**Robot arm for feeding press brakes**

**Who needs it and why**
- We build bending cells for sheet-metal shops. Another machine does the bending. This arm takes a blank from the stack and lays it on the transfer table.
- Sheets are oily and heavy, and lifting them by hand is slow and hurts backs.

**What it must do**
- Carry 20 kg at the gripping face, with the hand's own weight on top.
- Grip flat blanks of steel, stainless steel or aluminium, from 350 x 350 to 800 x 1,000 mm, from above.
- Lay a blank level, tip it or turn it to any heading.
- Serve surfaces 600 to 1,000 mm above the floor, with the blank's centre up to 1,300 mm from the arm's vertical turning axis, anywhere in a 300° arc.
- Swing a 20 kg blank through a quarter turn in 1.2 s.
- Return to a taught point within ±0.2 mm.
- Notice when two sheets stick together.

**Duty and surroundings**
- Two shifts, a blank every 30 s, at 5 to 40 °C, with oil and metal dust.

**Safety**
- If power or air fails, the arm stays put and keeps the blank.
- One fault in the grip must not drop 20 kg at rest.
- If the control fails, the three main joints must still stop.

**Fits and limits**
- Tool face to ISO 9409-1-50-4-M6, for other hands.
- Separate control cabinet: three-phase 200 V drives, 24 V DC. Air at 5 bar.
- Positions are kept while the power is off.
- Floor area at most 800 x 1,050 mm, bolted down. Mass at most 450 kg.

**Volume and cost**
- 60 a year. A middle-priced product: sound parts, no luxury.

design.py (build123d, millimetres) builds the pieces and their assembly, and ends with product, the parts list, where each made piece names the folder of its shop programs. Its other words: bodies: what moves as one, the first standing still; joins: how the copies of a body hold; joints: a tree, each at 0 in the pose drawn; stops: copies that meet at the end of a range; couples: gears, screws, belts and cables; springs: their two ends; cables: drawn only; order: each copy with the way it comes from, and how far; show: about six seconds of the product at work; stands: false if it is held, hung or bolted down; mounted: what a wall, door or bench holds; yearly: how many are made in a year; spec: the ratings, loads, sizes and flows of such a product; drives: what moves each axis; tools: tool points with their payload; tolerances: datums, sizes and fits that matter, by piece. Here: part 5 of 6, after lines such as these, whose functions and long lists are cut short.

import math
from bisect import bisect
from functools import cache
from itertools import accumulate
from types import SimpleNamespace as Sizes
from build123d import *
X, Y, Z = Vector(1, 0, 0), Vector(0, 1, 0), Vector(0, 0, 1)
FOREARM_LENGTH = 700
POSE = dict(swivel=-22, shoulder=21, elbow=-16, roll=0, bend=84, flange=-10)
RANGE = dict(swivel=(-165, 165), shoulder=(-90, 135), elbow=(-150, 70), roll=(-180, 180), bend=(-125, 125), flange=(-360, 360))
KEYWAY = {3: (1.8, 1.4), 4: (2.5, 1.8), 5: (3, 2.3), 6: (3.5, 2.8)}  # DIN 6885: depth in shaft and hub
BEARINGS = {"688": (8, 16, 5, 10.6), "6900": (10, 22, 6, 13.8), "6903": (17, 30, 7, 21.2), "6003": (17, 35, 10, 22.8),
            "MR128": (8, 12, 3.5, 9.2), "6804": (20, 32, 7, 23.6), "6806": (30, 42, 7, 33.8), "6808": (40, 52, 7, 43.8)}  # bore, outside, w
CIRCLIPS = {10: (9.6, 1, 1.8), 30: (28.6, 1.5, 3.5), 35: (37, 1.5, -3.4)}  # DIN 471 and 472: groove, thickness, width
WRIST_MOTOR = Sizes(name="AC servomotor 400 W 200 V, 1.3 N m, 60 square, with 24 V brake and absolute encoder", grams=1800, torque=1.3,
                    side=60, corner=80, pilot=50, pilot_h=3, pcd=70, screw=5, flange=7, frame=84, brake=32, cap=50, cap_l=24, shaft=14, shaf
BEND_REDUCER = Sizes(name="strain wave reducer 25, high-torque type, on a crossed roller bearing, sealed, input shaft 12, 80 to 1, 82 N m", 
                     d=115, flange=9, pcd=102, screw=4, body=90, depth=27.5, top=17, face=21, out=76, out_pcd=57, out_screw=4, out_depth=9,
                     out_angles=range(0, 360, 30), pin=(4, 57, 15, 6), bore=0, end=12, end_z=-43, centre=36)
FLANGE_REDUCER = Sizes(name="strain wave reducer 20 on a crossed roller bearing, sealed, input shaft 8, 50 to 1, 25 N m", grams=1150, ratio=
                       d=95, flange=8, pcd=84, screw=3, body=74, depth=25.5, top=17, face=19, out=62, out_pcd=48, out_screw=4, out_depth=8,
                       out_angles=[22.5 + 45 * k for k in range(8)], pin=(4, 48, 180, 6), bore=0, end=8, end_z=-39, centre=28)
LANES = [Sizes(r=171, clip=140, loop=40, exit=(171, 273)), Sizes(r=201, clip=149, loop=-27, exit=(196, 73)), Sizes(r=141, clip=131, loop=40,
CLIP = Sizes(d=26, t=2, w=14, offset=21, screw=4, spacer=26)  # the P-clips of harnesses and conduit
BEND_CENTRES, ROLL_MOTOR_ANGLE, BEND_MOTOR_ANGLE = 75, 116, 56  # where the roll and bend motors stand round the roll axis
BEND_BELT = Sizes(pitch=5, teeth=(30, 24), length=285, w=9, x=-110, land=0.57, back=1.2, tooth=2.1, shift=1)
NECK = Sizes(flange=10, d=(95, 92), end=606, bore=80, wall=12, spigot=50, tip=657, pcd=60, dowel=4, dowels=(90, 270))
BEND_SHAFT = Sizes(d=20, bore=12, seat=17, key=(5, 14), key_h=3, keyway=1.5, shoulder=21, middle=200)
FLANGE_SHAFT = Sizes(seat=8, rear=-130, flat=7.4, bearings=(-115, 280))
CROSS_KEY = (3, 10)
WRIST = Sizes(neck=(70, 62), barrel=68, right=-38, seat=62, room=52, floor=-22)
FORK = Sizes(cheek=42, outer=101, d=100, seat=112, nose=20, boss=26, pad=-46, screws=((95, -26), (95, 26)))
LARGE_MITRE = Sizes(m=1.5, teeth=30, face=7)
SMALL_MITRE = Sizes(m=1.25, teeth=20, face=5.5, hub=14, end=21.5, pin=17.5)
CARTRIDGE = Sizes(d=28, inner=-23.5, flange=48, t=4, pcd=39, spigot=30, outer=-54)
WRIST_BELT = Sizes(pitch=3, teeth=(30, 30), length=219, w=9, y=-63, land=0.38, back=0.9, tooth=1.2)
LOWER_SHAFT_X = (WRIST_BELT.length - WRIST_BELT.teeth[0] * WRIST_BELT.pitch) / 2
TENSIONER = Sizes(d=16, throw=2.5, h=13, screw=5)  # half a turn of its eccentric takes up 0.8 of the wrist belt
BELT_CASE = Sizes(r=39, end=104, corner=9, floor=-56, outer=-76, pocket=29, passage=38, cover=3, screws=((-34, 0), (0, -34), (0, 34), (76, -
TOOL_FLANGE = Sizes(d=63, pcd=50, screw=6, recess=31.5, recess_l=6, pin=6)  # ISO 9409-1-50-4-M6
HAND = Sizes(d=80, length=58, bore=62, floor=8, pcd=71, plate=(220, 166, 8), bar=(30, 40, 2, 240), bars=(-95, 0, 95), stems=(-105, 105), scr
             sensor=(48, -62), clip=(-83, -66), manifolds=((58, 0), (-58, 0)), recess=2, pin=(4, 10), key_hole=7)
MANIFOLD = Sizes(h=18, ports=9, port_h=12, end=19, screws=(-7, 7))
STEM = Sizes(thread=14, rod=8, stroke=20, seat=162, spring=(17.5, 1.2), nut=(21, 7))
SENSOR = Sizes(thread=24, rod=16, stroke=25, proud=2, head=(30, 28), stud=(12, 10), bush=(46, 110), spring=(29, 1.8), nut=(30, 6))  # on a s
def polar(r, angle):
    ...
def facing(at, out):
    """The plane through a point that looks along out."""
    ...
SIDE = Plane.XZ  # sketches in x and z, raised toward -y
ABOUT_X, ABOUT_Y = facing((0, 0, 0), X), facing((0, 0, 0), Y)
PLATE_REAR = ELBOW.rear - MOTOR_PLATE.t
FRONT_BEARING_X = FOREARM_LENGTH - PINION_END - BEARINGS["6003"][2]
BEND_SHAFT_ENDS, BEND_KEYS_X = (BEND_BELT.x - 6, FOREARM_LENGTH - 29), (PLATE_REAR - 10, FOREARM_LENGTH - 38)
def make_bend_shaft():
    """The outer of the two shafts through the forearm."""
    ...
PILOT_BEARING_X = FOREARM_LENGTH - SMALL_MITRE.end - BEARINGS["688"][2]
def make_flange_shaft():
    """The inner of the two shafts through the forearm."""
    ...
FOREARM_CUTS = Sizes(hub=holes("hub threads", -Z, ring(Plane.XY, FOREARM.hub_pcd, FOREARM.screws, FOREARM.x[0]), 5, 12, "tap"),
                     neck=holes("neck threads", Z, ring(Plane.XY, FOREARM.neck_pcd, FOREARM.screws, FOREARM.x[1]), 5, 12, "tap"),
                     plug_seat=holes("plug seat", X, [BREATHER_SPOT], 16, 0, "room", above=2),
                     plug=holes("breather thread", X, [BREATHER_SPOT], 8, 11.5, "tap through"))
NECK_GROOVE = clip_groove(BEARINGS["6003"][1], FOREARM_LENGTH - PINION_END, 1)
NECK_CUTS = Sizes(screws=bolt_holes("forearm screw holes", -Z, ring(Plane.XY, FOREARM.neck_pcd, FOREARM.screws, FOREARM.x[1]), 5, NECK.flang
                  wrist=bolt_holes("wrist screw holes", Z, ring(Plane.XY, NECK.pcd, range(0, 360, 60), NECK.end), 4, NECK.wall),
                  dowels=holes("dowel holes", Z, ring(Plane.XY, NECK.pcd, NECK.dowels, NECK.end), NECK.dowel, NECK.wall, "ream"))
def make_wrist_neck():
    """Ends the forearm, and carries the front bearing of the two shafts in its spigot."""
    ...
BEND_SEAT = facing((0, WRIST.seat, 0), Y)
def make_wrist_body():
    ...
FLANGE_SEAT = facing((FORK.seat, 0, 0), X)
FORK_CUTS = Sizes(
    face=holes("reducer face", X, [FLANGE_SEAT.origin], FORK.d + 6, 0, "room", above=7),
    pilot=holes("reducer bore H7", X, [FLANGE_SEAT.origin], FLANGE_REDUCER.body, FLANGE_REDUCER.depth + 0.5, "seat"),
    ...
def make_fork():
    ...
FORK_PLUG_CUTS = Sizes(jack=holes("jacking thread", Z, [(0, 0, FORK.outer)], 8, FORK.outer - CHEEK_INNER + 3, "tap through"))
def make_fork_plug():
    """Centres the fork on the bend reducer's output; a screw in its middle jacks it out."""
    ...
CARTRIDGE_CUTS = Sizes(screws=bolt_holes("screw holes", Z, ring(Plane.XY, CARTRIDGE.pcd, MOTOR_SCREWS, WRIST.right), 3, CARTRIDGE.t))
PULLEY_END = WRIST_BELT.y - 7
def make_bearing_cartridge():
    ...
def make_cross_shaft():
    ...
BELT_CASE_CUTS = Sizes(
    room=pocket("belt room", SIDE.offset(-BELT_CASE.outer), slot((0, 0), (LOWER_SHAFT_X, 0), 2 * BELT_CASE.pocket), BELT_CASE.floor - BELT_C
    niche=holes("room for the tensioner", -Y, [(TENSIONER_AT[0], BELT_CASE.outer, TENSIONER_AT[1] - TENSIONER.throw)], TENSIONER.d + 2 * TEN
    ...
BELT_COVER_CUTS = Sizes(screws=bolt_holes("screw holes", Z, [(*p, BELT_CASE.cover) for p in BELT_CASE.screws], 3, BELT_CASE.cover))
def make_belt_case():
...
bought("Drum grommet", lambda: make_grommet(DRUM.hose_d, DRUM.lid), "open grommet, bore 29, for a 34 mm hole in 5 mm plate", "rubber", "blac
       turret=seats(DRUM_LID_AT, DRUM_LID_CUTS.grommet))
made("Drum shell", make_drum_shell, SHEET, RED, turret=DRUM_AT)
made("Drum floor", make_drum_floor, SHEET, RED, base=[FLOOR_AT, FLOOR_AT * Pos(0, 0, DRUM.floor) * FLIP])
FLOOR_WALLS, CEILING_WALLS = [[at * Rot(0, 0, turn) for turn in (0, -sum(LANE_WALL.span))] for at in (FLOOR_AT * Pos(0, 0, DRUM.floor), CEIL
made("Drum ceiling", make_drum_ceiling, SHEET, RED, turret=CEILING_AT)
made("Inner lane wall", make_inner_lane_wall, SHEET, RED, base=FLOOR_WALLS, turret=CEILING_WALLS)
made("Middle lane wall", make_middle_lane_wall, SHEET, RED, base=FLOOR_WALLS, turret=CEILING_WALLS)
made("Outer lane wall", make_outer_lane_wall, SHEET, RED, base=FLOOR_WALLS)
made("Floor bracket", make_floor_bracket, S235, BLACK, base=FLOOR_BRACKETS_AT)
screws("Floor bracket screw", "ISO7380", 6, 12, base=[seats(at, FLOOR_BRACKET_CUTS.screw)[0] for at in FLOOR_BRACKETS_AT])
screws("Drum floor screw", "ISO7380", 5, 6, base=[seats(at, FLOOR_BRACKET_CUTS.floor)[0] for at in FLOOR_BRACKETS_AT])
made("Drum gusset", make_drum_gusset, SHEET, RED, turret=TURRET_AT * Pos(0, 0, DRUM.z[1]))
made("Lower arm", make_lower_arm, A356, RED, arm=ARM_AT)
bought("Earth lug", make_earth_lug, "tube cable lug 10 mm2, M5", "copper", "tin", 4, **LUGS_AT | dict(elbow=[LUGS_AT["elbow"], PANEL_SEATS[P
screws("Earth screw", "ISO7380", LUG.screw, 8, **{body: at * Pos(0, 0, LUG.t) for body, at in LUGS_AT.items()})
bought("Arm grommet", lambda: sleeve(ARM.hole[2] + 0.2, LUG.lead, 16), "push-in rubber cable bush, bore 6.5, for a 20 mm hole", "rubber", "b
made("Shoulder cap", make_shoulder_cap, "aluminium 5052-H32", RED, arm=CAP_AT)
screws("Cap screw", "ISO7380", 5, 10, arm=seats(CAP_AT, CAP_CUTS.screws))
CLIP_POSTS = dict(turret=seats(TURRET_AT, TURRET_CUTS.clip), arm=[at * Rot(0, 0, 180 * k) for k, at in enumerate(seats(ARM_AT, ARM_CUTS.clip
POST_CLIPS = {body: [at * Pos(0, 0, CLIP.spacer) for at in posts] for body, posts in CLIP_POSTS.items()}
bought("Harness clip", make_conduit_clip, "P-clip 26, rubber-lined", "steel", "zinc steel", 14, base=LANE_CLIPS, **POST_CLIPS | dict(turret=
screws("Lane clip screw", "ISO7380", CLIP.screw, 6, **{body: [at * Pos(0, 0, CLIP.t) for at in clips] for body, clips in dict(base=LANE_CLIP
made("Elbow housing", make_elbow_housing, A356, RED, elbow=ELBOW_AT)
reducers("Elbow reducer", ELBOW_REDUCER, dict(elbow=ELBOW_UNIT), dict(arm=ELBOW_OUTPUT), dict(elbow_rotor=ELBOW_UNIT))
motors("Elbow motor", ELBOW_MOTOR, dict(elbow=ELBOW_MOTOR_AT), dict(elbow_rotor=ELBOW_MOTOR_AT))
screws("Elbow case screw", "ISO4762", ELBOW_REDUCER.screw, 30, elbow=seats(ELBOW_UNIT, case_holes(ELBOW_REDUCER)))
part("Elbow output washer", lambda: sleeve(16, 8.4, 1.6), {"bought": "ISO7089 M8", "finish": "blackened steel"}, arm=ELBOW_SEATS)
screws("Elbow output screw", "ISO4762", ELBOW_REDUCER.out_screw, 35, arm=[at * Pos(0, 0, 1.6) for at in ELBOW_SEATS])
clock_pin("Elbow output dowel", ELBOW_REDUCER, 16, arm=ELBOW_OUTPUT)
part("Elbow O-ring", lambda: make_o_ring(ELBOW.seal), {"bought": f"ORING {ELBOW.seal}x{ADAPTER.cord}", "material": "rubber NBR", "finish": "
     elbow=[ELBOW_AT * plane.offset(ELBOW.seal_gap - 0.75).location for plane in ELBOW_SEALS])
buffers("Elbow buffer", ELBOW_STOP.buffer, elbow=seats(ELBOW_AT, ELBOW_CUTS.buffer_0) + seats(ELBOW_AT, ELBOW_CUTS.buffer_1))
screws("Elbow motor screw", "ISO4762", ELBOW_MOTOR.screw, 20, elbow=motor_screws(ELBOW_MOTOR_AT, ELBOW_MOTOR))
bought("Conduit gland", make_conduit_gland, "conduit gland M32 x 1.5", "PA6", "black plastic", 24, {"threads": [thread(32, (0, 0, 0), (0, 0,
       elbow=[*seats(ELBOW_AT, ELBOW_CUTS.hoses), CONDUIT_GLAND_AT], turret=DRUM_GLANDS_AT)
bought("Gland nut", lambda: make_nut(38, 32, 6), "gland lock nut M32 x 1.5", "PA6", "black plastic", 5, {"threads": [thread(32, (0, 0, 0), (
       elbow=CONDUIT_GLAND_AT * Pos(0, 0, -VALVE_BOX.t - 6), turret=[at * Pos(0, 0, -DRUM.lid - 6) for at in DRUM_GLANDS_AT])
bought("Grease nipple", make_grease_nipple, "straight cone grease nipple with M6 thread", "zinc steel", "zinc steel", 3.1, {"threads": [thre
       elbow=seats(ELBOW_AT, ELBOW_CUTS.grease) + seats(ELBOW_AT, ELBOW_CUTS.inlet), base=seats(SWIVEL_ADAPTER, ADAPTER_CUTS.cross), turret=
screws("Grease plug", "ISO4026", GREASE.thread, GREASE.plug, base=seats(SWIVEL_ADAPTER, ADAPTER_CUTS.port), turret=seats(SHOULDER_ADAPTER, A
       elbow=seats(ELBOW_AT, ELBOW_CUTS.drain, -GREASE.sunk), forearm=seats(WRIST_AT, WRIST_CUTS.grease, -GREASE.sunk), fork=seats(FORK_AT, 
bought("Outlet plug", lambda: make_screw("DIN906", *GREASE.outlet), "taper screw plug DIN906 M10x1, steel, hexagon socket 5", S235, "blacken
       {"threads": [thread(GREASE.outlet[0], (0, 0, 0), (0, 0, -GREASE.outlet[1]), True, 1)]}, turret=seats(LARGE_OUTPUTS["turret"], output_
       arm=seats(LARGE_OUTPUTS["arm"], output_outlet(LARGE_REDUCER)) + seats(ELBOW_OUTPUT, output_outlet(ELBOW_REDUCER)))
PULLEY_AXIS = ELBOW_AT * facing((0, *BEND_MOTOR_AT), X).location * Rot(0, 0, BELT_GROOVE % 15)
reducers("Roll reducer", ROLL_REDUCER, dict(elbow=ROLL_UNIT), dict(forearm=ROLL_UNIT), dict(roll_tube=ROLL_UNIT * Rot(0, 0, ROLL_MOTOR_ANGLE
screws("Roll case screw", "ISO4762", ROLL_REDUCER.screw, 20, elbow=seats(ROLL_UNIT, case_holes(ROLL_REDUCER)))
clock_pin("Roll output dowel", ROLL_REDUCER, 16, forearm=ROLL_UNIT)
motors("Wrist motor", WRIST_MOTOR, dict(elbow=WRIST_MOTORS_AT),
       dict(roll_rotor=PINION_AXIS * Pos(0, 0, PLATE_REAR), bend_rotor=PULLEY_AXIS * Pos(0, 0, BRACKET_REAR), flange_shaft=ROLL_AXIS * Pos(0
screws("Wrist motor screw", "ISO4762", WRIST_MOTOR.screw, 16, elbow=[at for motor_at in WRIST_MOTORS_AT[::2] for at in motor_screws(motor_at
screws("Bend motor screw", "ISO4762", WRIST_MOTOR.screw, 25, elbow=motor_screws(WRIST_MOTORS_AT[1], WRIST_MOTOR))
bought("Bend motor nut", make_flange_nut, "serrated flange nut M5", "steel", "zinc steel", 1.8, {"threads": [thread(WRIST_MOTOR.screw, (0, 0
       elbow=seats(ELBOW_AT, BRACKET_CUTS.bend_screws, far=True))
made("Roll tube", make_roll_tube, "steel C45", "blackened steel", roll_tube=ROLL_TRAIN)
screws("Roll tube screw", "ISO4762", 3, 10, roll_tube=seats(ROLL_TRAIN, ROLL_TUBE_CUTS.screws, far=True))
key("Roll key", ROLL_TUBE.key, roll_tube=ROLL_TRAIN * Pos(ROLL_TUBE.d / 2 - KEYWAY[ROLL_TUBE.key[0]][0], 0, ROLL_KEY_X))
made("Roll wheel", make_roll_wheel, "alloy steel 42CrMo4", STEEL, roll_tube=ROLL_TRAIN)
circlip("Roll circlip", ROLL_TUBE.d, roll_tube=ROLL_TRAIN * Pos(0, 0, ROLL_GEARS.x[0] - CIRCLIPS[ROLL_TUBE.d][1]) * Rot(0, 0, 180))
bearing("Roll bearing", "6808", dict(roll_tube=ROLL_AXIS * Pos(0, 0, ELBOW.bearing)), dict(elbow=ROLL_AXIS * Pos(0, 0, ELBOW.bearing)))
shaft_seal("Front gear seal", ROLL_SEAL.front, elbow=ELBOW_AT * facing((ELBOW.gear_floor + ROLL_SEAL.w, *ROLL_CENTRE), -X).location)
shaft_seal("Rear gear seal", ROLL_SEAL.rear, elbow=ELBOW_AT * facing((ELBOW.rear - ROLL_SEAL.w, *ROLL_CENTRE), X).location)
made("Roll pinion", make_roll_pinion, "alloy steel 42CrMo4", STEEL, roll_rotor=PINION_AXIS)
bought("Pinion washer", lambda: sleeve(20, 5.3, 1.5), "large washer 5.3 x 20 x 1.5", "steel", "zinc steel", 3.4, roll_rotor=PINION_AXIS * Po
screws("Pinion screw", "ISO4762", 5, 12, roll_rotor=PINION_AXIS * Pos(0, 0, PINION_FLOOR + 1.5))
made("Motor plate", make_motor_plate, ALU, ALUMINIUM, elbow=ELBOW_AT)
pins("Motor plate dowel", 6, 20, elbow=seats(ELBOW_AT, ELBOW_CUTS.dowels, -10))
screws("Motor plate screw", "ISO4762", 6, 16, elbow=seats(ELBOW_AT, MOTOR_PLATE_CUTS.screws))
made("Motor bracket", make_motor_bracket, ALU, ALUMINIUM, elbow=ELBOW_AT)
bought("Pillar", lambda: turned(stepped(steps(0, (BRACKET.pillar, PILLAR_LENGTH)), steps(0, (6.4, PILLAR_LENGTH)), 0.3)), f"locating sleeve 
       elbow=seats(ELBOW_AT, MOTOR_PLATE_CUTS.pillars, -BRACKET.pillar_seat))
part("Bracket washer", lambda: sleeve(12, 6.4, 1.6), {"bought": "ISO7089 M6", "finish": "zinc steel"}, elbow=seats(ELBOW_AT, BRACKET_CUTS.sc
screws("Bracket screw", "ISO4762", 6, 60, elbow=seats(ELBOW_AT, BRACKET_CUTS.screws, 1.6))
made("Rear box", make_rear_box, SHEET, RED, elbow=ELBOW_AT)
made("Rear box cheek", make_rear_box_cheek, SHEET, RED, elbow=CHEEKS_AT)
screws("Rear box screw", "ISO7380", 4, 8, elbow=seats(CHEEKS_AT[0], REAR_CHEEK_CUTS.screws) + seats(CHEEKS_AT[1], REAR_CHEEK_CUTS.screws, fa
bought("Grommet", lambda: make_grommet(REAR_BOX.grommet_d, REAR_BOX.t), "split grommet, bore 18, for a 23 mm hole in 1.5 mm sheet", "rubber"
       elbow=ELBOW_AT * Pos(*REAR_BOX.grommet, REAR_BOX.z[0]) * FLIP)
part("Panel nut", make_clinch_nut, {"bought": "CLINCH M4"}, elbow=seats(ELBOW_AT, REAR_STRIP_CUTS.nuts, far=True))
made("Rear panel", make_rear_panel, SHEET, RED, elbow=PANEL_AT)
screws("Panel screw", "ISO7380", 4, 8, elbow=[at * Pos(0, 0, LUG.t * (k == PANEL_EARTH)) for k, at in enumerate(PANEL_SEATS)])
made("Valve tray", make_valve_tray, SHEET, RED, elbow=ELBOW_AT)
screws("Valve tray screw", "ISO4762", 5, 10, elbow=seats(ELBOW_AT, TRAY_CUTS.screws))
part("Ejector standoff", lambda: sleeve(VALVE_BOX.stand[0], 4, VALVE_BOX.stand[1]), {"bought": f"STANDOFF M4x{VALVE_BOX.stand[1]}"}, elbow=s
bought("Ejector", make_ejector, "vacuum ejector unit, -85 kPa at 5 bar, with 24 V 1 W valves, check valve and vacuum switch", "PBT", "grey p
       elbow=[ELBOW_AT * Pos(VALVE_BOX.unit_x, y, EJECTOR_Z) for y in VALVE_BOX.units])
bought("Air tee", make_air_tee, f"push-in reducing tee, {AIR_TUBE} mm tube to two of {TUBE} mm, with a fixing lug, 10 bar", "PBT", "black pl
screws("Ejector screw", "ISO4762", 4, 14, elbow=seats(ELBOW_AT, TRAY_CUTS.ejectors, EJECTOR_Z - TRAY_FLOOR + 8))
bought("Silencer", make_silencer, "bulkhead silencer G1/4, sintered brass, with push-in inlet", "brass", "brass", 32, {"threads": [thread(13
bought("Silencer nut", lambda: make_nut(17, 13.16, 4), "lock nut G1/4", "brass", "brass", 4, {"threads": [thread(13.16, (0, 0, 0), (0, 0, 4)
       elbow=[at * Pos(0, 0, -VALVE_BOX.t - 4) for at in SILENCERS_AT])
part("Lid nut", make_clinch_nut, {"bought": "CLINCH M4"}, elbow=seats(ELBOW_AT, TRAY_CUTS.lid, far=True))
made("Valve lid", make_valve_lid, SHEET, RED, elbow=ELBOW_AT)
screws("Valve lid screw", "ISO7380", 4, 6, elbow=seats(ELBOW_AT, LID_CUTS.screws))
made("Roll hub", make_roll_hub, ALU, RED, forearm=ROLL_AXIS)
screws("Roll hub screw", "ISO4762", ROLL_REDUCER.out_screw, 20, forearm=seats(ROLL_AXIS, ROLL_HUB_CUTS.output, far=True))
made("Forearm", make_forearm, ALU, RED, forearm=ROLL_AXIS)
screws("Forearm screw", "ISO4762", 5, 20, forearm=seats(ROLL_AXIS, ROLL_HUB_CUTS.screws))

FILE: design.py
made("Wrist neck", make_wrist_neck, ALU, RED, forearm=ROLL_AXIS)
screws("Neck screw", "ISO4762", 5, 20, forearm=seats(ROLL_AXIS, NECK_CUTS.screws, far=True))
bought("Breather", make_breather, "breather plug M8, sintered brass", "brass", "nickel", 6, {"threads": [thread(8, (0, 0, 0), (0, 0, -6), True)]}, forearm=seats(ROLL_AXIS, FOREARM_CUTS.plug))
made("Bend shaft", make_bend_shaft, "steel C45", STEEL, bend_shaft=ROLL_AXIS)
made("Flange shaft", make_flange_shaft, "alloy steel 42CrMo4", STEEL, flange_shaft=ROLL_AXIS)
STEADY_AT = [ROLL_AXIS * Pos(0, 0, x) for x in FLANGE_SHAFT.bearings]
bearing("Steady bearing", "MR128", dict(flange_shaft=STEADY_AT), dict(bend_shaft=STEADY_AT))
for bearing_name, bearing_size, bearing_x, turning, holding in (("Rear bearing", "6903", PLATE_REAR, "bend_shaft", "elbow"), ("Front bearing", "6003", FRONT_BEARING_X, "bend_shaft", "forearm"),
                                                                ("Middle bearing", "6804", BEND_SHAFT.middle, "bend_shaft", "forearm"), ("Pilot bearing", "688", PILOT_BEARING_X, "flange_shaft", "bend_shaft")):
    bearing(bearing_name, bearing_size, {turning: ROLL_AXIS * Pos(0, 0, bearing_x)}, {holding: ROLL_AXIS * Pos(0, 0, bearing_x)})
circlip("Neck circlip", BEARINGS["6003"][1], forearm=ROLL_AXIS * Pos(0, 0, NECK_GROOVE.z[0]))


def set_screw_over(axis, r, z):
    """An M4 x 5 set screw whose tip bears at the radius r."""
    return axis * facing((r + 5, 0, z), X).location


def hub_thread(bore, hub, z):
    return thread(4, (hub / 2, 0, z), (bore / 2, 0, z))


SHAFT_KEY_TOP, MOTOR_KEY_TOP = BEND_SHAFT.seat / 2 - BEND_SHAFT.keyway + BEND_SHAFT.key_h, WRIST_MOTOR.shaft / 2 + KEYWAY[WRIST_MOTOR.key][1] - 0.3
bought("Bend pulley", make_bend_pulley, "timing pulley HTD 5M, 30 teeth, bore 17 with keyway 5 x 2.3", "aluminium", ALUMINIUM, 75, {"threads": [hub_thread(BEND_SHAFT.seat, 30, BEND_KEYS_X[0])]}, bend_shaft=ROLL_AXIS)
bought("Motor pulley", make_motor_pulley, "timing pulley HTD 5M, 24 teeth, bore 14 with keyway", "aluminium", ALUMINIUM, 48, {"threads": [hub_thread(WRIST_MOTOR.shaft, 28, MOTOR_PULLEY_SCREW)]},
       bend_rotor=PULLEY_AXIS * Pos(0, 0, BEND_BELT.x) * FLIP)
bought("Bend belt", lambda: make_belt(BEND_BELT, BEND_CENTRES, -BEND_MOTOR_ANGLE), "timing belt round-tooth 5 mm, 9 wide, endless, 285 long, 57 teeth", "rubber", "black rubber", 9,
       {"flexible": True}, elbow=ROLL_AXIS * Pos(0, 0, BEND_BELT.x) * Rot(0, 0, BEND_MOTOR_ANGLE))
bought("Coupling", make_coupling, "bellows coupling 28 x 39, 4 N m, 0.4 end float, bores 14 with keyway and 8", "aluminium", ALUMINIUM, 52,
       {"threads": [hub_thread(bore, 28, z) for bore, z in zip((FLANGE_SHAFT.seat, WRIST_MOTOR.shaft), COUPLING_SCREWS)]}, flange_shaft=ROLL_AXIS)
screws("Set screw", "ISO4026", 4, 5, bend_shaft=[set_screw_over(ROLL_AXIS, SHAFT_KEY_TOP, x) for x in BEND_KEYS_X],
       bend_rotor=set_screw_over(PULLEY_AXIS, MOTOR_KEY_TOP, BEND_BELT.x - MOTOR_PULLEY_SCREW),
       flange_shaft=[set_screw_over(ROLL_AXIS, r, z) for r, z in zip((FLANGE_SHAFT.flat - FLANGE_SHAFT.seat / 2, MOTOR_KEY_TOP), COUPLING_SCREWS)])

# ---------------------------------------------------------------- wrist
BEND_UNIT, FLANGE_UNIT = WRIST_AT * BEND_SEAT.location, FORK_AT * FLANGE_SEAT.location
CROSS_AXIS, LOWER_AXIS = WRIST_AT * ABOUT_Y.location, FORK_AT * facing((LOWER_SHAFT_X, 0, 0), Y).location
HALF_TOOTH = 180 / SMALL_MITRE.teeth
CROSS_TURNED, LOWER_TURNED, WHEEL_TURNED = CROSS_AXIS * Rot(0, 0, 3 * HALF_TOOTH), LOWER_AXIS * Rot(0, 0, HALF_TOOTH), CROSS_AXIS * Rot(0, 0, 180 / LARGE_MITRE.teeth)
TOWARD_ELBOW = ROLL_AXIS * Pos(0, 0, FOREARM_LENGTH) * FLIP
FLANGE_PINION_AT = FORK_AT * facing((LOWER_SHAFT_X, 0, 0), X).location


def on_shafts(at=WORLD):
    return dict(cross_shaft=CROSS_TURNED * at, lower_shaft=LOWER_TURNED * at)


def across(axis, z, length):
    return axis * facing((-length / 2, 0, z), X).location


pins("Wrist dowel", NECK.dowel, 12, forearm=seats(ROLL_AXIS, NECK_CUTS.dowels, -6))  # with the screws' friction they carry the roll's peak torque
made("Wrist body", make_wrist_body, A356, RED, forearm=WRIST_AT)
screws("Wrist screw", "ISO4762", 4, 20, forearm=seats(ROLL_AXIS, NECK_CUTS.wrist, far=True))
reducers("Bend reducer", BEND_REDUCER, dict(forearm=BEND_UNIT), dict(fork=BEND_UNIT * Rot(0, 0, POSE["bend"])), dict(bend_input=WHEEL_TURNED * Pos(0, 0, WRIST.seat)))
screws("Wave case screw", "ISO4762", BEND_REDUCER.screw, 16, forearm=seats(BEND_UNIT, case_holes(BEND_REDUCER)))
clock_pin("Bend output dowel", BEND_REDUCER, 24, fork=BEND_UNIT * Rot(0, 0, POSE["bend"]))
LARGE_PAIR, SMALL_PAIR = "mitre gear, module 1.5, 30 teeth, case-hardened, finished bore ", "mitre gear, module 1.25, 20 teeth, case-hardened, finished bore 8"
bought("Mitre pinion", make_mitre_pinion, LARGE_PAIR + "17 with keyway 5 x 2.3 and bearing seat", "case-hardened steel", STEEL, 125,
       {"threads": [hub_thread(BEND_SHAFT.seat, 30, FOREARM_LENGTH - BEND_KEYS_X[1])]}, bend_shaft=TOWARD_ELBOW)
bought("Mitre wheel", make_mitre_wheel, LARGE_PAIR + "12", "case-hardened steel", STEEL, 85, bend_input=WHEEL_TURNED)
spring_pins("Wheel pin", 4, 24, bend_input=across(WHEEL_TURNED, WHEEL_PIN, 24))
bought("Small mitre", make_small_mitre, SMALL_PAIR, "case-hardened steel", STEEL, 18, flange_shaft=TOWARD_ELBOW, **on_shafts(FLIP), flange_input=FLANGE_PINION_AT)

spring_pins("Mitre pin", 3, 12, **{body: across(at, SMALL_MITRE.pin, 12) for body, at in (dict(flange_shaft=TOWARD_ELBOW) | on_shafts(FLIP) | dict(flange_input=FLANGE_PINION_AT)).items()})
made("Bearing cartridge", make_bearing_cartridge, "steel C45", "blackened steel", forearm=CROSS_AXIS, fork=LOWER_AXIS)
screws("Cartridge screw", "ISO4762", 3, 10, forearm=seats(CROSS_AXIS, CARTRIDGE_CUTS.screws, far=True), fork=seats(LOWER_AXIS, CARTRIDGE_CUTS.screws, far=True))
made("Cross shaft", make_cross_shaft, "alloy steel 42CrMo4", STEEL, **on_shafts())
CARTRIDGE_BEARINGS = [[axis * Pos(0, 0, y) for y in (CARTRIDGE.inner - 6, CARTRIDGE.outer)] for axis in (CROSS_AXIS, LOWER_AXIS)]
bearing("Cartridge bearing", "6900", dict(zip(("cross_shaft", "lower_shaft"), CARTRIDGE_BEARINGS)), dict(zip(("forearm", "fork"), CARTRIDGE_BEARINGS)))
key("Bend key", BEND_SHAFT.key, BEND_SHAFT.key_h, bend_shaft=[ROLL_AXIS * Pos(SHAFT_KEY_TOP - BEND_SHAFT.key_h, 0, x) for x in BEND_KEYS_X])
key("Shaft key", CROSS_KEY, **on_shafts(Pos(BEARINGS["6900"][0] / 2 - KEYWAY[CROSS_KEY[0]][0], 0, WRIST_BELT.y)))
bought("Wrist pulley", make_wrist_pulley, "timing pulley HTD 3M, 30 teeth, bore 10 with keyway", "aluminium", ALUMINIUM, 22, **on_shafts())
circlip("Pulley circlip", BEARINGS["6900"][0], **on_shafts(Pos(0, 0, PULLEY_END - CIRCLIPS[10][1]) * Rot(0, 0, 180)))
bought("Wrist belt", lambda: make_belt(WRIST_BELT, LOWER_SHAFT_X, 3 * HALF_TOOTH - POSE["bend"]), "timing belt round-tooth 3 mm, 9 wide, endless, 219 long, 73 teeth", "rubber", "black rubber", 5,
       {"flexible": True}, fork=FORK_AT * ABOUT_Y.offset(WRIST_BELT.y).location)
made("Fork", make_fork, A356, RED, fork=FORK_AT)
made("Fork plug", make_fork_plug, ALU, RED, fork=FORK_AT * ABOUT_Y.location)
screws("Jack hole plug", "ISO4026", 8, 10, fork=seats(FORK_AT * ABOUT_Y.location, FORK_PLUG_CUTS.jack))
screws("Fork screw", "ISO4762", 4, 20, fork=seats(FORK_AT, FORK_CUTS.screws))
bearing("Cheek bearing", "6806", dict(forearm=CROSS_AXIS * Pos(0, 0, FORK.pad - 7)), dict(fork=CROSS_AXIS * Pos(0, 0, FORK.pad - 7)))
BELT_COVER_AT = FORK_AT * SIDE.offset(-BELT_CASE.outer).location
made("Belt case", make_belt_case, ALU, RED, fork=FORK_AT)
screws("Belt case screw", "ISO4762", 6, 20, fork=seats(FORK_AT, BELT_CASE_CUTS.screws))
bought("Tensioner", make_tensioner, "eccentric idler roller 16 x 10, throw 2.5, for an M5 screw", "steel", STEEL, 15, fork=seats(FORK_AT, BELT_CASE_CUTS.tensioner))  # its roller turns
screws("Tensioner screw", "ISO7380", TENSIONER.screw, 20, fork=seats(FORK_AT, BELT_CASE_CUTS.tensioner, TENSIONER.h))
made("Belt cover", make_belt_cover, "aluminium 5052-H32", RED, fork=BELT_COVER_AT)
screws("Belt cover screw", "ISO7380", 3, 8, fork=seats(BELT_COVER_AT, BELT_COVER_CUTS.screws))
reducers("Flange reducer", FLANGE_REDUCER, dict(fork=FLANGE_UNIT), dict(hand=FLANGE_UNIT * Rot(0, 0, POSE["flange"])), dict(flange_input=FLANGE_UNIT))
screws("Flange case screw", "ISO4762", FLANGE_REDUCER.screw, 14, fork=seats(FLANGE_UNIT, case_holes(FLANGE_REDUCER)))
clock_pin("Flange output dowel", FLANGE_REDUCER, 12, hand=FLANGE_UNIT * Rot(0, 0, POSE["flange"]))
made("Tool flange", make_tool_flange, "steel C45", "blackened steel", hand=HAND_AT)
screws("Tool flange screw", "ISO4762", 4, 16, hand=seats(HAND_AT, TOOL_FLANGE_CUTS.screws))

# ---------------------------------------------------------------- hand
HAND_PLATE_AT, BARS_AT = HAND_AT * Pos(0, 0, HAND.length), [HAND_AT * Pos(x, 0, BAR_TOP) for x in HAND.bars]
STEMS_AT = [HAND_AT * Pos(x, y, 0) for x in HAND.bars for y in HAND.stems]
SENSOR_AT, CLIP_POST = HAND_AT * Pos(*HAND.sensor, 0), HAND_PLATE_AT * Pos(*HAND.clip, 0) * FLIP
CLIP_AT = CLIP_POST * Pos(0, 0, CLIP.spacer)
MANIFOLDS_AT = [HAND_PLATE_AT * Pos(*p, 0) * FLIP for p in HAND.manifolds]
STEM_UNIT = "spring plunger for a suction cup, M14 x 1, stroke 20, hollow, G1/8"  # the bush has the M14, the plunger the G1/8


def on_stems(at):
    return {f"stem_{k}": stem * at for k, stem in enumerate(STEMS_AT, 1)}


pins("Tool pin", TOOL_FLANGE.pin, 14, hand=seats(HAND_AT, TOOL_FLANGE_CUTS.pin, -7))
made("Hand adapter", make_hand_adapter, ALU, ALUMINIUM, hand=HAND_AT)
screws("Hand screw", "ISO4762", TOOL_FLANGE.screw, 20, hand=seats(HAND_AT, HAND_ADAPTER_CUTS.screws, far=True))
pins("Hand dowel", *HAND.pin, hand=seats(HAND_AT, HAND_ADAPTER_CUTS.dowel, -HAND.pin[1] / 2))
made("Hand plate", make_hand_plate, ALU, ALUMINIUM, hand=HAND_PLATE_AT)
screws("Hand plate screw", "ISO4762", 5, 16, hand=seats(HAND_PLATE_AT, HAND_PLATE_CUTS.screws))
made("Hand bar", make_hand_bar, "aluminium 6063-T6", "#33302c paint", hand=BARS_AT)
screws("Bar screw", "ISO4762", 6, 10, hand=[at for bar in BARS_AT for at in seats(bar, BAR_CUTS.screws, far=True)])
bought("Stem bush", make_stem_bush, STEM_UNIT, "brass", "nickel", 75, {"threads": [thread(STEM.thread, (0, 0, STEM_TOP), (0, 0, BAR_BOTTOM), True, 1)]}, hand=STEMS_AT)
bought("Stem plunger", make_stem_plunger, STEM_UNIT, "stainless steel", STEEL, 48,
       {"threads": [thread(5, (0, 0, STEM_TOP - 9), (0, 0, STEM_TOP - 3)), thread(9.73, (0, 0, STEM.seat), (0, 0, STEM.seat - 9), pitch=0.907)]}, **on_stems(WORLD))
part("Stem nut", lambda: make_nut(STEM.nut[0], STEM.thread, STEM.nut[1]), {"bought": "ISO4035 M14x1"}, hand=[at * Pos(0, 0, BAR_TOP - STEM.nut[1]) for at in STEMS_AT])
made("Stem spring", make_stem_spring, "stainless steel 304", "stainless steel", hand=[at * Pos(0, 0, STEM_COLLAR) for at in STEMS_AT])
part("Spring seat", lambda: sleeve(20, 10.5, 2), {"bought": "ISO7089 M10", "finish": "zinc steel"}, **on_stems(Pos(0, 0, STEM.seat)))
# Six cups are rated at 1,020 N at -60 kPa, and the vacuum switches let the arm move from -75 kPa. Under 20 kg their tread (friction 0.5 on oiled sheet) then holds 540 N sideways,
# and 620 N at the ejectors' -85 kPa. At full reach a swivel that is at speed in 0.3 s asks 250 N, a stop on the brake 335 N, and the drive's peak 550 N
CUP, CUP_AT = f"vacuum suction cup {CUP_D} mm, flat, nitrile, with a tread for oiled sheet, G1/8 male, 170 N", Pos(0, 0, CUP_SEAT) * FLIP
bought("Cup fitting", make_cup_fitting, CUP, "brass", "nickel", 22, {"threads": [thread(CUP_DT, (0, 0, 0), (0, 0, CUP_LT), True, CUP_PITCH)]}, **on_stems(CUP_AT))
bought("Cup", make_cup_cup, CUP, "nitrile rubber", "black rubber", 28, {"flexible": True}, **on_stems(CUP_AT))
ELBOW_FITTINGS = {body: at * Rot(0, 0, 90 if k % 2 else -90) for k, (body, at) in enumerate(on_stems(Pos(0, 0, STEM_TOP - 9) * FLIP).items())}
bought("Push-in elbow", make_push_in_elbow, "one-touch elbow fitting, M5 male, for 6 mm tube", "brass", "blue plastic", 7, {"threads": [thread(5, (0, 0, 0), (0, 0, -4), True)]}, **ELBOW_FITTINGS)
bought("Manifold", make_manifold, "push-in manifold with four joined ports for 6 mm tube", "PBT", "black plastic", 22, hand=MANIFOLDS_AT)
screws("Manifold screw", "ISO4762", 4, 25, hand=[at * Pos(0, y, MANIFOLD.h) for at in MANIFOLDS_AT for y in MANIFOLD.screws])
bought("Conduit clip", make_conduit_clip, "P-clip 26, rubber-lined", "steel", "zinc steel", 14, hand=CLIP_AT)
bought("Clip spacer", lambda: sleeve(8, 4.3, CLIP.spacer), f"spacer sleeve 8 x 4.3 x {CLIP.spacer}, steel", "steel", "zinc steel", 7, hand=CLIP_POST, **CLIP_POSTS)
screws("Clip screw", "ISO4762", CLIP.screw, 35, **{body: [at * Pos(0, 0, CLIP.t) for at in clips] for body, clips in (dict(hand=[CLIP_AT]) | POST_CLIPS).items()})
# The sensor's face stands 2 before the cups' lips: it meets the stack first, and stays on the lifted blank
SENSOR_HOLDER = "spring holder for a sheet sensor, M24 x 1.5, stroke 25, hollow, M12 x 1"
bought("Sensor bush", make_sensor_bush, SENSOR_HOLDER, "aluminium", ALUMINIUM, 48, {"threads": [thread(SENSOR.thread, (0, 0, SENSOR.bush[0]), (0, 0, BAR_TOP), True, 1.5)]}, hand=SENSOR_AT)
bought("Sensor plunger", make_sensor_plunger, SENSOR_HOLDER, "aluminium", STEEL, 60,
       {"threads": [thread(SENSOR.stud[0], (0, 0, SENSOR_SEAT), (0, 0, SENSOR_SEAT - SENSOR.stud[1] - 2), pitch=1)]}, sensor=SENSOR_AT)
bought("Sensor nut", lambda: make_nut(SENSOR.nut[0], SENSOR.thread, SENSOR.nut[1]), "lock nut M24 x 1.5", "brass", "nickel", 16,
       {"threads": [thread(SENSOR.thread, (0, 0, 0), (0, 0, SENSOR.nut[1]), pitch=1.5)]}, hand=SENSOR_AT * Pos(0, 0, HAND.length - SENSOR.nut[1]))
made("Sensor spring", make_sensor_spring, "stainless steel 304", "stainless steel", hand=SENSOR_AT * Pos(0, 0, SENSOR_COLLAR))
bought("Sheet sensor", make_sheet_sensor, "double-sheet and stack contact sensor 30 x 28, stud M12 x 1, 24 V 2 W", "stainless steel", "black plastic", 110,
       {"threads": [thread(SENSOR.stud[0], (0, 0, SENSOR_SEAT), (0, 0, SENSOR_SEAT - SENSOR.stud[1]), True, 1)]}, sensor=SENSOR_AT)

def placed(name):
    piece = PARTS[name].make()
    return [at * piece for _, at in PARTS[name].places]


if __name__ == "__main__":
    assembly = Compound(children=[
        *placed("Carriage deck"),  # Carriage deck
        *placed("Carriage web"),  # Carriage web
        *placed("Carriage foot"),  # Carriage foot
        *placed("Carriage pad"),  # Carriage pad
        *placed("Pedestal foot"),  # Pedestal foot
        *placed("Pedestal tube"),  # Pedestal tube
        *placed("Pedestal top"),  # Pedestal top
        *placed("Column"),  # Column
        *placed("Foot washer"),  # Foot washer
        *placed("Pedestal bolt"),  # Pedestal bolt
        *placed("Column bolt"),  # Column bolt
        *placed("Column dowel"),  # Column dowel
        *placed("Plug plate"),  # Plug plate
        *placed("Plug plate screw"),  # Plug plate screw
        *placed("Power socket"),  # Power socket
        *placed("Power plug"),  # Power plug
        *placed("Socket"),  # Socket
        *placed("Cable plug"),  # Cable plug
        *placed("Socket screw"),  # Socket screw
        *placed("Air bulkhead"),  # Air bulkhead
        *placed("Air bulkhead nut"),  # Air bulkhead nut
        *placed("Board standoff"),  # Board standoff
        *placed("Battery board"),  # Battery board
        *placed("Board screw"),  # Board screw
        *placed("Hatch cover"),  # Hatch cover
        *placed("Hatch screw"),  # Hatch screw
        *placed("Large reducer case"),  # Large reducer case
        *placed("Large reducer output"),  # Large reducer output
        *placed("Large reducer input"),  # Large reducer input
        *placed("Large motor frame"),  # Large motor frame
        *placed("Large motor stator"),  # Large motor stator
        *placed("Large motor rotor"),  # Large motor rotor
        *placed("Large motor brake"),  # Large motor brake
        *placed("Large motor encoder"),  # Large motor encoder
        *placed("Motor adapter"),  # Motor adapter
        *placed("Reducer O-ring"),  # Reducer O-ring
        *placed("Motor O-ring"),  # Motor O-ring
        *placed("Adapter screw"),  # Adapter screw
        *placed("Large motor screw"),  # Large motor screw
        *placed("Large case screw"),  # Large case screw
        *placed("Large output washer"),  # Large output washer
        *placed("Large output screw"),  # Large output screw
        *placed("Large output dowel"),  # Large output dowel
        *placed("Shoulder buffer"),  # Shoulder buffer
        *placed("Swivel stop dog"),  # Swivel stop dog
        *placed("Swivel buffer"),  # Swivel buffer
        *placed("Turret"),  # Turret
        *placed("Lifting hole plug"),  # Lifting hole plug
        *placed("Hood strip"),  # Hood strip
        *placed("Hood side"),  # Hood side
        *placed("Edge trim"),  # Edge trim
        *placed("Hood screw"),  # Hood screw
        *placed("Sign plate"),  # Sign plate
        *placed("Sign rivet"),  # Sign rivet
        *placed("Sign rivet mandrel"),  # Sign rivet mandrel
        *placed("Hood rivet"),  # Hood rivet
        *placed("Hood rivet mandrel"),  # Hood rivet mandrel
        *placed("Shoulder mark plate"),  # Shoulder mark plate
        *placed("Elbow mark plate"),  # Elbow mark plate
        *placed("Mark screw"),  # Mark screw
        *placed("Motor cover"),  # Motor cover
        *placed("Motor cover cheek"),  # Motor cover cheek
        *placed("Motor cover screw"),  # Motor cover screw
        *placed("Duct head"),  # Duct head
        *placed("Duct head lid"),  # Duct head lid
        *placed("Duct head floor"),  # Duct head floor
        *placed("Duct screw"),  # Duct screw
        *placed("Duct"),  # Duct
        *placed("Drum lid"),  # Drum lid
        *placed("Drum grommet"),  # Drum grommet
        *placed("Drum shell"),  # Drum shell
        *placed("Drum floor"),  # Drum floor
        *placed("Drum ceiling"),  # Drum ceiling
        *placed("Inner lane wall"),  # Inner lane wall
        *placed("Middle lane wall"),  # Middle lane wall
        *placed("Outer lane wall"),  # Outer lane wall
        *placed("Floor bracket"),  # Floor bracket
        *placed("Floor bracket screw"),  # Floor bracket screw
        *placed("Drum floor screw"),  # Drum floor screw
        *placed("Drum gusset"),  # Drum gusset
        *placed("Lower arm"),  # Lower arm
        *placed("Earth lug"),  # Earth lug
        *placed("Earth screw"),  # Earth screw
        *placed("Arm grommet"),  # Arm grommet
        *placed("Shoulder cap"),  # Shoulder cap
        *placed("Cap screw"),  # Cap screw
        *placed("Harness clip"),  # Harness clip
        *placed("Lane clip screw"),  # Lane clip screw
        *placed("Elbow housing"),  # Elbow housing
        *placed("Elbow reducer case"),  # Elbow reducer case
        *placed("Elbow reducer output"),  # Elbow reducer output
        *placed("Elbow reducer input"),  # Elbow reducer input
        *placed("Elbow motor frame"),  # Elbow motor frame
        *placed("Elbow motor stator"),  # Elbow motor stator
        *placed("Elbow motor rotor"),  # Elbow motor rotor
        *placed("Elbow motor brake"),  # Elbow motor brake
        *placed("Elbow motor encoder"),  # Elbow motor encoder
        *placed("Elbow case screw"),  # Elbow case screw
        *placed("Elbow output washer"),  # Elbow output washer
        *placed("Elbow output screw"),  # Elbow output screw
        *placed("Elbow output dowel"),  # Elbow output dowel
        *placed("Elbow O-ring"),  # Elbow O-ring
        *placed("Elbow buffer"),  # Elbow buffer
        *placed("Elbow motor screw"),  # Elbow motor screw
        *placed("Conduit gland"),  # Conduit gland
        *placed("Gland nut"),  # Gland nut
        *placed("Grease nipple"),  # Grease nipple
        *placed("Grease plug"),  # Grease plug
        *placed("Outlet plug"),  # Outlet plug
        *placed("Roll reducer case"),  # Roll reducer case
        *placed("Roll reducer output"),  # Roll reducer output
        *placed("Roll reducer input"),  # Roll reducer input
        *placed("Roll case screw"),  # Roll case screw
        *placed("Roll output dowel"),  # Roll output dowel
        *placed("Wrist motor frame"),  # Wrist motor frame
        *placed("Wrist motor stator"),  # Wrist motor stator
        *placed("Wrist motor rotor"),  # Wrist motor rotor
        *placed("Wrist motor brake"),  # Wrist motor brake
        *placed("Wrist motor encoder"),  # Wrist motor encoder
        *placed("Wrist motor screw"),  # Wrist motor screw
        *placed("Bend motor screw"),  # Bend motor screw
        *placed("Bend motor nut"),  # Bend motor nut
        *placed("Roll tube"),  # Roll tube
        *placed("Roll tube screw"),  # Roll tube screw
        *placed("Roll key"),  # Roll key
        *placed("Roll wheel"),  # Roll wheel
        *placed("Roll circlip"),  # Roll circlip
        *placed("Roll bearing inner ring"),  # Roll bearing inner ring
        *placed("Roll bearing outer ring"),  # Roll bearing outer ring
        *placed("Front gear seal"),  # Front gear seal
        *placed("Rear gear seal"),  # Rear gear seal
        *placed("Roll pinion"),  # Roll pinion
        *placed("Pinion washer"),  # Pinion washer
        *placed("Pinion screw"),  # Pinion screw
        *placed("Motor plate"),  # Motor plate
        *placed("Motor plate dowel"),  # Motor plate dowel
        *placed("Motor plate screw"),  # Motor plate screw
        *placed("Motor bracket"),  # Motor bracket
        *placed("Pillar"),  # Pillar
        *placed("Bracket washer"),  # Bracket washer
        *placed("Bracket screw"),  # Bracket screw
        *placed("Rear box"),  # Rear box
        *placed("Rear box cheek"),  # Rear box cheek
        *placed("Rear box screw"),  # Rear box screw
        *placed("Grommet"),  # Grommet
        *placed("Panel nut"),  # Panel nut
        *placed("Rear panel"),  # Rear panel
        *placed("Panel screw"),  # Panel screw
        *placed("Valve tray"),  # Valve tray
        *placed("Valve tray screw"),  # Valve tray screw
        *placed("Ejector standoff"),  # Ejector standoff
        *placed("Ejector"),  # Ejector
        *placed("Air tee"),  # Air tee
        *placed("Ejector screw"),  # Ejector screw
        *placed("Silencer"),  # Silencer
        *placed("Silencer nut"),  # Silencer nut
        *placed("Lid nut"),  # Lid nut
        *placed("Valve lid"),  # Valve lid
        *placed("Valve lid screw"),  # Valve lid screw
        *placed("Roll hub"),  # Roll hub
        *placed("Roll hub screw"),  # Roll hub screw
        *placed("Forearm"),  # Forearm
        *placed("Forearm screw"),  # Forearm screw
        *placed("Wrist neck"),  # Wrist neck
        *placed("Neck screw"),  # Neck screw
        *placed("Breather"),  # Breather
        *placed("Bend shaft"),  # Bend shaft
        *placed("Flange shaft"),  # Flange shaft
        *placed("Steady bearing inner ring"),  # Steady bearing inner ring
        *placed("Steady bearing outer ring"),  # Steady bearing outer ring
        *placed("Rear bearing inner ring"),  # Rear bearing inner ring
        *placed("Rear bearing outer ring"),  # Rear bearing outer ring
        *placed("Front bearing inner ring"),  # Front bearing inner ring
        *placed("Front bearing outer ring"),  # Front bearing outer ring
        *placed("Middle bearing inner ring"),  # Middle bearing inner ring
        *placed("Middle bearing outer ring"),  # Middle bearing outer ring
        *placed("Pilot bearing inner ring"),  # Pilot bearing inner ring
        *placed("Pilot bearing outer ring"),  # Pilot bearing outer ring
        *placed("Neck circlip"),  # Neck circlip
        *placed("Bend pulley"),  # Bend pulley
        *placed("Motor pulley"),  # Motor pulley
        *placed("Bend belt"),  # Bend belt
        *placed("Coupling"),  # Coupling
        *placed("Set screw"),  # Set screw
        *placed("Wrist dowel"),  # Wrist dowel
        *placed("Wrist body"),  # Wrist body
        *placed("Wrist screw"),  # Wrist screw
        *placed("Bend reducer case"),  # Bend reducer case
        *placed("Bend reducer output"),  # Bend reducer output
        *placed("Bend reducer input"),  # Bend reducer input
        *placed("Wave case screw"),  # Wave case screw
        *placed("Bend output dowel"),  # Bend output dowel
        *placed("Mitre pinion"),  # Mitre pinion
        *placed("Mitre wheel"),  # Mitre wheel
        *placed("Wheel pin"),  # Wheel pin
        *placed("Small mitre"),  # Small mitre
        *placed("Mitre pin"),  # Mitre pin
        *placed("Bearing cartridge"),  # Bearing cartridge
        *placed("Cartridge screw"),  # Cartridge screw
        *placed("Cross shaft"),  # Cross shaft
        *placed("Cartridge bearing inner ring"),  # Cartridge bearing inner ring
        *placed("Cartridge bearing outer ring"),  # Cartridge bearing outer ring
        *placed("Bend key"),  # Bend key
        *placed("Shaft key"),  # Shaft key
        *placed("Wrist pulley"),  # Wrist pulley
        *placed("Pulley circlip"),  # Pulley circlip
        *placed("Wrist belt"),  # Wrist belt
        *placed("Fork"),  # Fork
        *placed("Fork plug"),  # Fork plug
        *placed("Jack hole plug"),  # Jack hole plug
        *placed("Fork screw"),  # Fork screw
        *placed("Cheek bearing inner ring"),  # Cheek bearing inner ring
        *placed("Cheek bearing outer ring"),  # Cheek bearing outer ring
        *placed("Belt case"),  # Belt case
        *placed("Belt case screw"),  # Belt case screw
        *placed("Tensioner"),  # Tensioner
        *placed("Tensioner screw"),  # Tensioner screw
        *placed("Belt cover"),  # Belt cover
        *placed("Belt cover screw"),  # Belt cover screw
        *placed("Flange reducer case"),  # Flange reducer case
        *placed("Flange reducer output"),  # Flange reducer output
        *placed("Flange reducer input"),  # Flange reducer input
        *placed("Flange case screw"),  # Flange case screw
        *placed("Flange output dowel"),  # Flange output dowel
        *placed("Tool flange"),  # Tool flange
        *placed("Tool flange screw"),  # Tool flange screw
        *placed("Tool pin"),  # Tool pin
        *placed("Hand adapter"),  # Hand adapter
        *placed("Hand screw"),  # Hand screw
        *placed("Hand dowel"),  # Hand dowel
        *placed("Hand plate"),  # Hand plate
        *placed("Hand plate screw"),  # Hand plate screw
        *placed("Hand bar"),  # Hand bar
        *placed("Bar screw"),  # Bar screw
        *placed("Stem bush"),  # Stem bush
        *placed("Stem plunger"),  # Stem plunger
        *placed("Stem nut"),  # Stem nut
        *placed("Stem spring"),  # Stem spring
        *placed("Spring seat"),  # Spring seat
        *placed("Cup fitting"),  # Cup fitting
        *placed("Cup"),  # Cup
        *placed("Push-in elbow"),  # Push-in elbow
        *placed("Manifold"),  # Manifold
        *placed("Manifold screw"),  # Manifold screw
        *placed("Conduit clip"),  # Conduit clip
        *placed("Clip spacer"),  # Clip spacer
        *placed("Clip screw"),  # Clip screw
        *placed("Sensor bush"),  # Sensor bush
        *placed("Sensor plunger"),  # Sensor plunger
        *placed("Sensor nut"),  # Sensor nut
        *placed("Sensor spring"),  # Sensor spring
        *placed("Sheet sensor"),  # Sheet sensor
    ])


# ================================================================ the product
def copies(name, *numbers):
    return [f"{name}-{k}" for k in numbers or range(1, len(PARTS[name].places) + 1)]


def half(name, k, parts=2):
    """The k-th of equal shares of a piece's copies."""
    names = copies(name)
    return names[(k - 1) * len(names) // parts:k * len(names) // parts]


def unit(name, k=1):
    return [f"{name} {what}-{k}" for what in (MOTOR_PARTS if "motor" in name else REDUCER_PARTS if "reducer" in name else ("inner ring", "outer ring"))]


def place_of(copy):
    name, _, k = copy.rpartition("-")
    return PARTS[name].places[int(k) - 1][1]


def point(at, p=(0, 0, 0)):
    return [round(v, 4) for v in (at * Pos(Vector(p))).position]


def way(at, along=Z):
    return [round(v, 7) for v in (at * Pos(Vector(along))).position - at.position]


def put(names, at=None, along=Z, travel=40):
    """A step of the order: it comes from the side along, in the frame at, or else along its own axis."""
    names = [names] if isinstance(names, str) else names
    return {"put": names, "from": way(place_of(names[0]) if at is None else at, along), "travel": travel}


def each(names, along=Z, travel=25):
    return [put(name, None, along, travel) for name in names]


def group(name, first, *rest):
    return {"group": name, "steps": [{"put": [first] if isinstance(first, str) else first}, *rest]}


def under_lid(copy, k):
    """It comes up through the middle of the drum, and out between ceiling and lid to a harness's exit."""
    return {"put": [copy], "path": [way(TURRET_AT, p) for p in (Z * -12, polar(-100, LANES[k].exit[1]), Z * -260)]}


def lane_walls(k):
    return [f"{which} lane wall-{k}" for which in ("Inner", "Middle", "Outer")[:3 if k <= len(FLOOR_WALLS) else 2]]


def mark(plate, *numbers):
    return [put(plate, along=X, travel=15), *each(copies("Mark screw", *numbers), travel=12)]


def large_drive(k, at):
    return group(f"large drive {k}", unit("Large reducer", k), put(f"Large output dowel-{k}"), put(f"Reducer O-ring-{k}", at, -Z), put(f"Motor adapter-{k}", at, -Z), put(half("Adapter screw", k)),
                 put(f"Grease plug-{k}"), put(f"Outlet plug-{k}"), *[put("Grease nipple-4")] * (k == 2),
                 put(f"Motor O-ring-{k}", at, -Z), put(unit("Large motor", k), at, -Z, 70), put(half("Large motor screw", k), travel=180))

def clipped(post, clip, along=Z):
    return [put(f"Clip spacer-{post}"), put(clip, along=along), put(f"Clip screw-{post}")]


def cartridge(k, axis):
    return [group(f"cross shaft {k}", f"Cross shaft-{k}", put(f"Small mitre-{k + 1}", axis), put(f"Mitre pin-{k + 1}", travel=20), put(unit("Cartridge bearing", 2 * k - 1), axis, -Z, 60)),
            group(f"cartridge {k}", f"Bearing cartridge-{k}", put(f"@cross shaft {k}", axis, Z, 60), put(unit("Cartridge bearing", 2 * k), axis, -Z))]


def stem(k):
    at = STEMS_AT[k - 1]
    return [put([f"Stem bush-{k}", f"Stem plunger-{k}"], at, Z, 70), put(f"Stem nut-{k}", at, -Z), put(f"Stem spring-{k}", at, Z, 70), put(f"Spring seat-{k}", at),
            put([f"Cup fitting-{k}", f"Cup-{k}"], at), put(f"Push-in elbow-{k}", travel=10)]


ORDER = [  # welded groups are painted before their grommets go in
    {"put": ["Carriage deck-1"]}, put(copies("Carriage web"), WORLD, -Z, 210), put(copies("Carriage foot"), WORLD, -Z), put("Carriage pad-1"),
    group("pedestal", "Pedestal foot-1", put("Pedestal tube-1"), put("Pedestal top-1"), put(copies("Column dowel"))),
    put("@pedestal", WORLD), put(copies("Foot washer")[:8]), put(copies("Pedestal bolt"), travel=60),
    put("Column-1"), put(copies("Foot washer")[8:]), put(copies("Column bolt"), travel=70),
    large_drive(1, SWIVEL_UNIT), put("@large drive 1", WORLD, Z, 310), put(half("Large case screw", 1), travel=60), put("Grease nipple-3", travel=60),
    group("plug plate", "Plug plate-1", put(copies("Board standoff"), PLUG_PLATE_AT), put(["Power socket-1", "Socket-1"]), put(copies("Socket screw")), put("Air bulkhead-1"),
          put("Air bulkhead nut-1", along=-Z), put("Battery board-1"), put(copies("Board screw"))),
    put("@plug plate", PLUG_PLATE_AT), put(copies("Plug plate screw")), put("Earth lug-1"), put("Earth screw-1"), put(["Power plug-1", "Cable plug-1"]),
    put("Hatch cover-1", WORLD, -X), put(copies("Hatch screw")), *each(copies("Floor bracket"), X), *each(copies("Floor bracket screw")),
    *[group(f"floor {k}", f"Drum floor-{k}", put(lane_walls(k))) for k in (1, 2)],
    put("@floor 1", WORLD, Y, 60), put("@floor 2", WORLD, -Y, 60), put(copies("Drum floor screw")), put(copies("Harness clip", 1, 2, 3)), put(copies("Lane clip screw", 1, 2, 3)),
    group("ceiling", "Drum ceiling-1", put(lane_walls(3) + lane_walls(4), along=-Z)),
    group("drum", "Drum shell-1", put("@ceiling", TURRET_AT, Z, 150), put("Drum lid-1"), put("Duct-1"), put("Drum gusset-1", TURRET_AT, X + Z), put("Duct head floor-1"), put("Duct head-1"),
          put("Duct head lid-1"), under_lid("Drum grommet-1", 0), put(copies("Conduit gland", 4, 5)), under_lid("Gland nut-2", 1), under_lid("Gland nut-3", 2),
          put(copies("Harness clip", 4, 5), travel=210), put(copies("Lane clip screw", 4, 5), travel=210)),
    group("turret", "Turret-1", put("Swivel stop dog-1", along=-Z, travel=100), put("Swivel buffer-1"), *mark("Shoulder mark plate-1", 1, 2), *mark("Shoulder mark plate-2", 3, 4),
          put("Lifting hole plug-1"), put("@drum", TURRET_AT, -Y), put(copies("Duct screw"))),
    put("@turret", WORLD, Z, 560), put(half("Large output washer", 1), travel=300), put(half("Large output screw", 1), travel=300), *clipped(2, "Harness clip-6", Y),
    *each(copies("Shoulder buffer"), travel=12),
    large_drive(2, SHOULDER_UNIT), put("@large drive 2", SHOULDER_UNIT, Z, 310), put(half("Large case screw", 2), travel=60),
    group("lower arm", "Lower arm-1", put("Arm grommet-1"), put("Earth lug-2"), put("Earth screw-2")),
    put("@lower arm", ARM_AT, Y), put(half("Large output washer", 2), travel=110), put(half("Large output screw", 2), travel=140), *clipped(3, "Harness clip-7"), *clipped(4, "Harness clip-8"),
    group("roll reducer", unit("Roll reducer"), put("Roll tube-1", along=-Z), put(copies("Roll tube screw"), travel=230), put("Roll key-1", along=X), put("Roll output dowel-1")),
    group("elbow", "Elbow housing-1", *each(copies("Elbow O-ring"), travel=80), put(unit("Elbow reducer"), travel=80), put(copies("Elbow case screw"), travel=60), put("Elbow output dowel-1"),
          *each(copies("Elbow buffer"), travel=12), put("Grease nipple-2"), put("Grease plug-3"), put("Outlet plug-3"), *mark("Elbow mark plate-1", 5, 6), put(unit("Elbow motor"), along=-Z, travel=110),
          put(copies("Elbow motor screw"), travel=160), put("@roll reducer", ROLL_AXIS, Z, 280), put(copies("Roll case screw")), put(unit("Roll bearing"), along=-Z),
          put("Front gear seal-1"), put("Roll wheel-1", along=-Z), put("Roll circlip-1", along=-Z), put(copies("Motor plate dowel")), put(copies("Conduit gland", 1, 2)), put("Grease nipple-1"),
          put("Earth lug-3"), put("Earth screw-3")),
    put("@elbow", ARM_AT, -Y, 60), put(copies("Elbow output washer"), travel=150), put(copies("Elbow output screw"), travel=150),
    group("forearm", "Forearm-1", put("Breather-1"), put("Roll hub-1", along=-Z), put(copies("Forearm screw"))), put("@forearm", ROLL_AXIS), put(copies("Roll hub screw"), travel=310),
    group("flange shaft", "Flange shaft-1", put(unit("Pilot bearing")), put("Small mitre-1", ROLL_AXIS), put("Mitre pin-1", travel=20),
          put(unit("Steady bearing", 2), along=-Z, travel=440), put(unit("Steady bearing", 1), along=-Z, travel=60)),
    *cartridge(1, CROSS_AXIS), *cartridge(2, LOWER_AXIS),
    group("bend reducer", unit("Bend reducer"), put("Mitre wheel-1", along=-Z), put("Wheel pin-1")),
    group("flange reducer", unit("Flange reducer"), put("Small mitre-4", along=-Z), put("Mitre pin-4", travel=20)),
    group("fork", "Fork-1", put("@cartridge 2", FORK_AT, -Y), put(half("Cartridge screw", 2)), put("@flange reducer", FORK_AT, X, 50), put(copies("Flange case screw")),
          put("Grease plug-5"), put("Flange output dowel-1"), put("Tool flange-1"), put(copies("Tool flange screw")), put("Tool pin-1")),
    group("belt case", "Belt case-1", put(unit("Cheek bearing"))),
    group("bend shaft", "Bend shaft-1", put(unit("Middle bearing"), along=-Z, travel=340)),
    group("wrist", "Wrist neck-1", put(copies("Wrist dowel"), travel=60), put(unit("Front bearing")), put("Neck circlip-1"), put("@bend shaft", ROLL_AXIS, -Z, 200), put("Bend key-2", along=X, travel=5),
          put("Mitre pinion-1", ROLL_AXIS), put("Set screw-2"), put("@flange shaft", ROLL_AXIS, Z, 830), put("Wrist body-1", ROLL_AXIS, Z, 100), put(copies("Wrist screw"), travel=130),
          put("@cartridge 1", WRIST_AT, -Y), put(half("Cartridge screw", 1)), put("@bend reducer", WRIST_AT, Y, 60), put(copies("Wave case screw")), put("Grease plug-4"),
          put("@fork", FORK_AT, X, 110), put("Fork plug-1"), put("Jack hole plug-1"), put("Bend output dowel-1"), put(copies("Fork screw")), put("@belt case", FORK_AT, -Y), put(copies("Belt case screw")),
          *each(copies("Shaft key"), X, 5), put(copies("Wrist pulley"), FORK_AT, -Y), put(copies("Pulley circlip"), FORK_AT, -Y),
          {"put": ["Wrist belt-1"], "in_place": "wound"},  # endless: it goes on and off together with its two pulleys
          put("Tensioner-1"), put("Tensioner screw-1"), put("Belt cover-1"), put(copies("Belt cover screw"))),
    put("@wrist", ROLL_AXIS, Z, 640), put(copies("Neck screw")),
    group("motor plate", "Motor plate-1", put(copies("Pillar")), put("Rear gear seal-1")),
    put("@motor plate", ROLL_AXIS, -Z, 90), put(copies("Motor plate screw")),
    group("roll motor", unit("Wrist motor", 1), put("Roll pinion-1"), put("Pinion washer-1"), put("Pinion screw-1")), put("@roll motor", ROLL_AXIS, -Z, 60), put(half("Wrist motor screw", 1), travel=130),
    put(unit("Rear bearing"), along=-Z, travel=60),  # warmed to 90 C, it slips onto the shaft without force
    put("Bend key-1", along=X, travel=8),
    put("Bend pulley-1", along=-Z, travel=60), put("Set screw-1", travel=10),
    group("flange motor", unit("Wrist motor", 3), put("Coupling-1"), put("Set screw-5")),
    group("bend motor", unit("Wrist motor", 2), put("Motor pulley-1", ROLL_AXIS), put("Set screw-3")),
    group("motor bracket", "Motor bracket-1", put("@bend motor", ROLL_AXIS, -Z, 60), put(copies("Bend motor screw"), travel=130), put(copies("Bend motor nut"), travel=40)),
    {"put": ["Bend belt-1"], "in_place": "wound"},  # endless: it is hung over the pulley, and the motor's pulley is tilted into it
    put("@motor bracket", ROLL_AXIS, -Z, 120), put(copies("Bracket washer")), put(copies("Bracket screw"), travel=70),
    put("@flange motor", ROLL_AXIS, -Z, 60), put(half("Wrist motor screw", 2), travel=130), put("Set screw-4", travel=15),
    group("rear box", "Rear box-1", put(copies("Panel nut")), put("Rear box cheek-1"), put("Rear box cheek-2", along=-Z), put("Grommet-1", along=X, travel=45)), put("@rear box", ROLL_AXIS, -Z, 250),
    put(half("Rear box screw", 1)), put(half("Rear box screw", 2)), put("Rear panel-1", along=-Z), put("Earth lug-4"), put(copies("Panel screw")),
    group("valve tray", "Valve tray-1", *[{"put": half("Lid nut", k), "path": [way(ELBOW_AT, p) for p in (Z * -6, X * inward, Z * 40)]} for k, inward in ((1, 20), (2, -20))],
          put(copies("Silencer")), {"put": copies("Silencer nut"), "path": [way(ELBOW_AT, X * 30), way(ELBOW_AT, Z * 110)]},
          put(copies("Ejector standoff"), along=-Z), put(copies("Ejector") + copies("Air tee"), travel=110), put(copies("Ejector screw"), travel=110), put("Conduit gland-3"), put("Gland nut-1", along=-Z, travel=12)),
    put("@valve tray", ELBOW_AT), put(copies("Valve tray screw"), travel=20), put("Valve lid-1", travel=120), put(copies("Valve lid screw")),
    group("hood", "Hood strip-1", put("Hood side-1", along=-Z), put("Edge trim-1", along=-Y, travel=100), put("Sign plate-1", along=-X),
          *[put([rivet, mandrel]) for name in ("Sign rivet", "Hood rivet") for rivet, mandrel in zip(copies(name), copies(f"{name} mandrel"))]),
    put("@hood", TURRET_AT, Z * 0.15 - X, 230), *each(copies("Hood screw")),
    group("motor cover", "Motor cover-1", put("Motor cover cheek-1", along=-Z), put("Motor cover cheek-2")), put("@motor cover", TURRET_AT, -Y, 120), put(copies("Motor cover screw")),
    put("Shoulder cap-1"), put(copies("Cap screw")),
    put("Hand adapter-1"), put(copies("Hand screw"), travel=80), put("Hand dowel-1"),
    group("hand", "Hand plate-1", put(copies("Hand bar")), put(copies("Bar screw"), travel=55), *[step for k in range(1, len(STEMS_AT) + 1) for step in stem(k)],
          put(copies("Manifold")), put(copies("Manifold screw")), *clipped(1, "Conduit clip-1"),
          put(["Sensor bush-1", "Sensor plunger-1"], HAND_AT, Z, 60), put("Sensor nut-1", along=-Z), put("Sensor spring-1", travel=100), put("Sheet sensor-1")),
    put("@hand", HAND_AT), put(copies("Hand plate screw"))]


def hinge(name, on, moves, at, along=Z, p=(0, 0, 0)):
    joint = {"name": name, "type": "hinge", "on": on, "moves": moves, "at": point(at, p), "axis": way(at, along)}
    return joint | ({"range": [end - POSE[name] for end in RANGE[name]]} if name in RANGE else {})


def rotor(name, on, at, z=0):
    return hinge(name, on, name, at, Z, (0, 0, z))


def couple(follows, drive, ratio, follower, driver, **how):
    return {"follows": follows, "drive": drive, **({"ratio": ratio} if ratio else {}), "between": [follower, driver], **how}


def geared(follows, drive, name, k, ratio):
    return couple(follows, drive, ratio, f"{name} input-{k}", f"{name} output-{k}", unit=True)
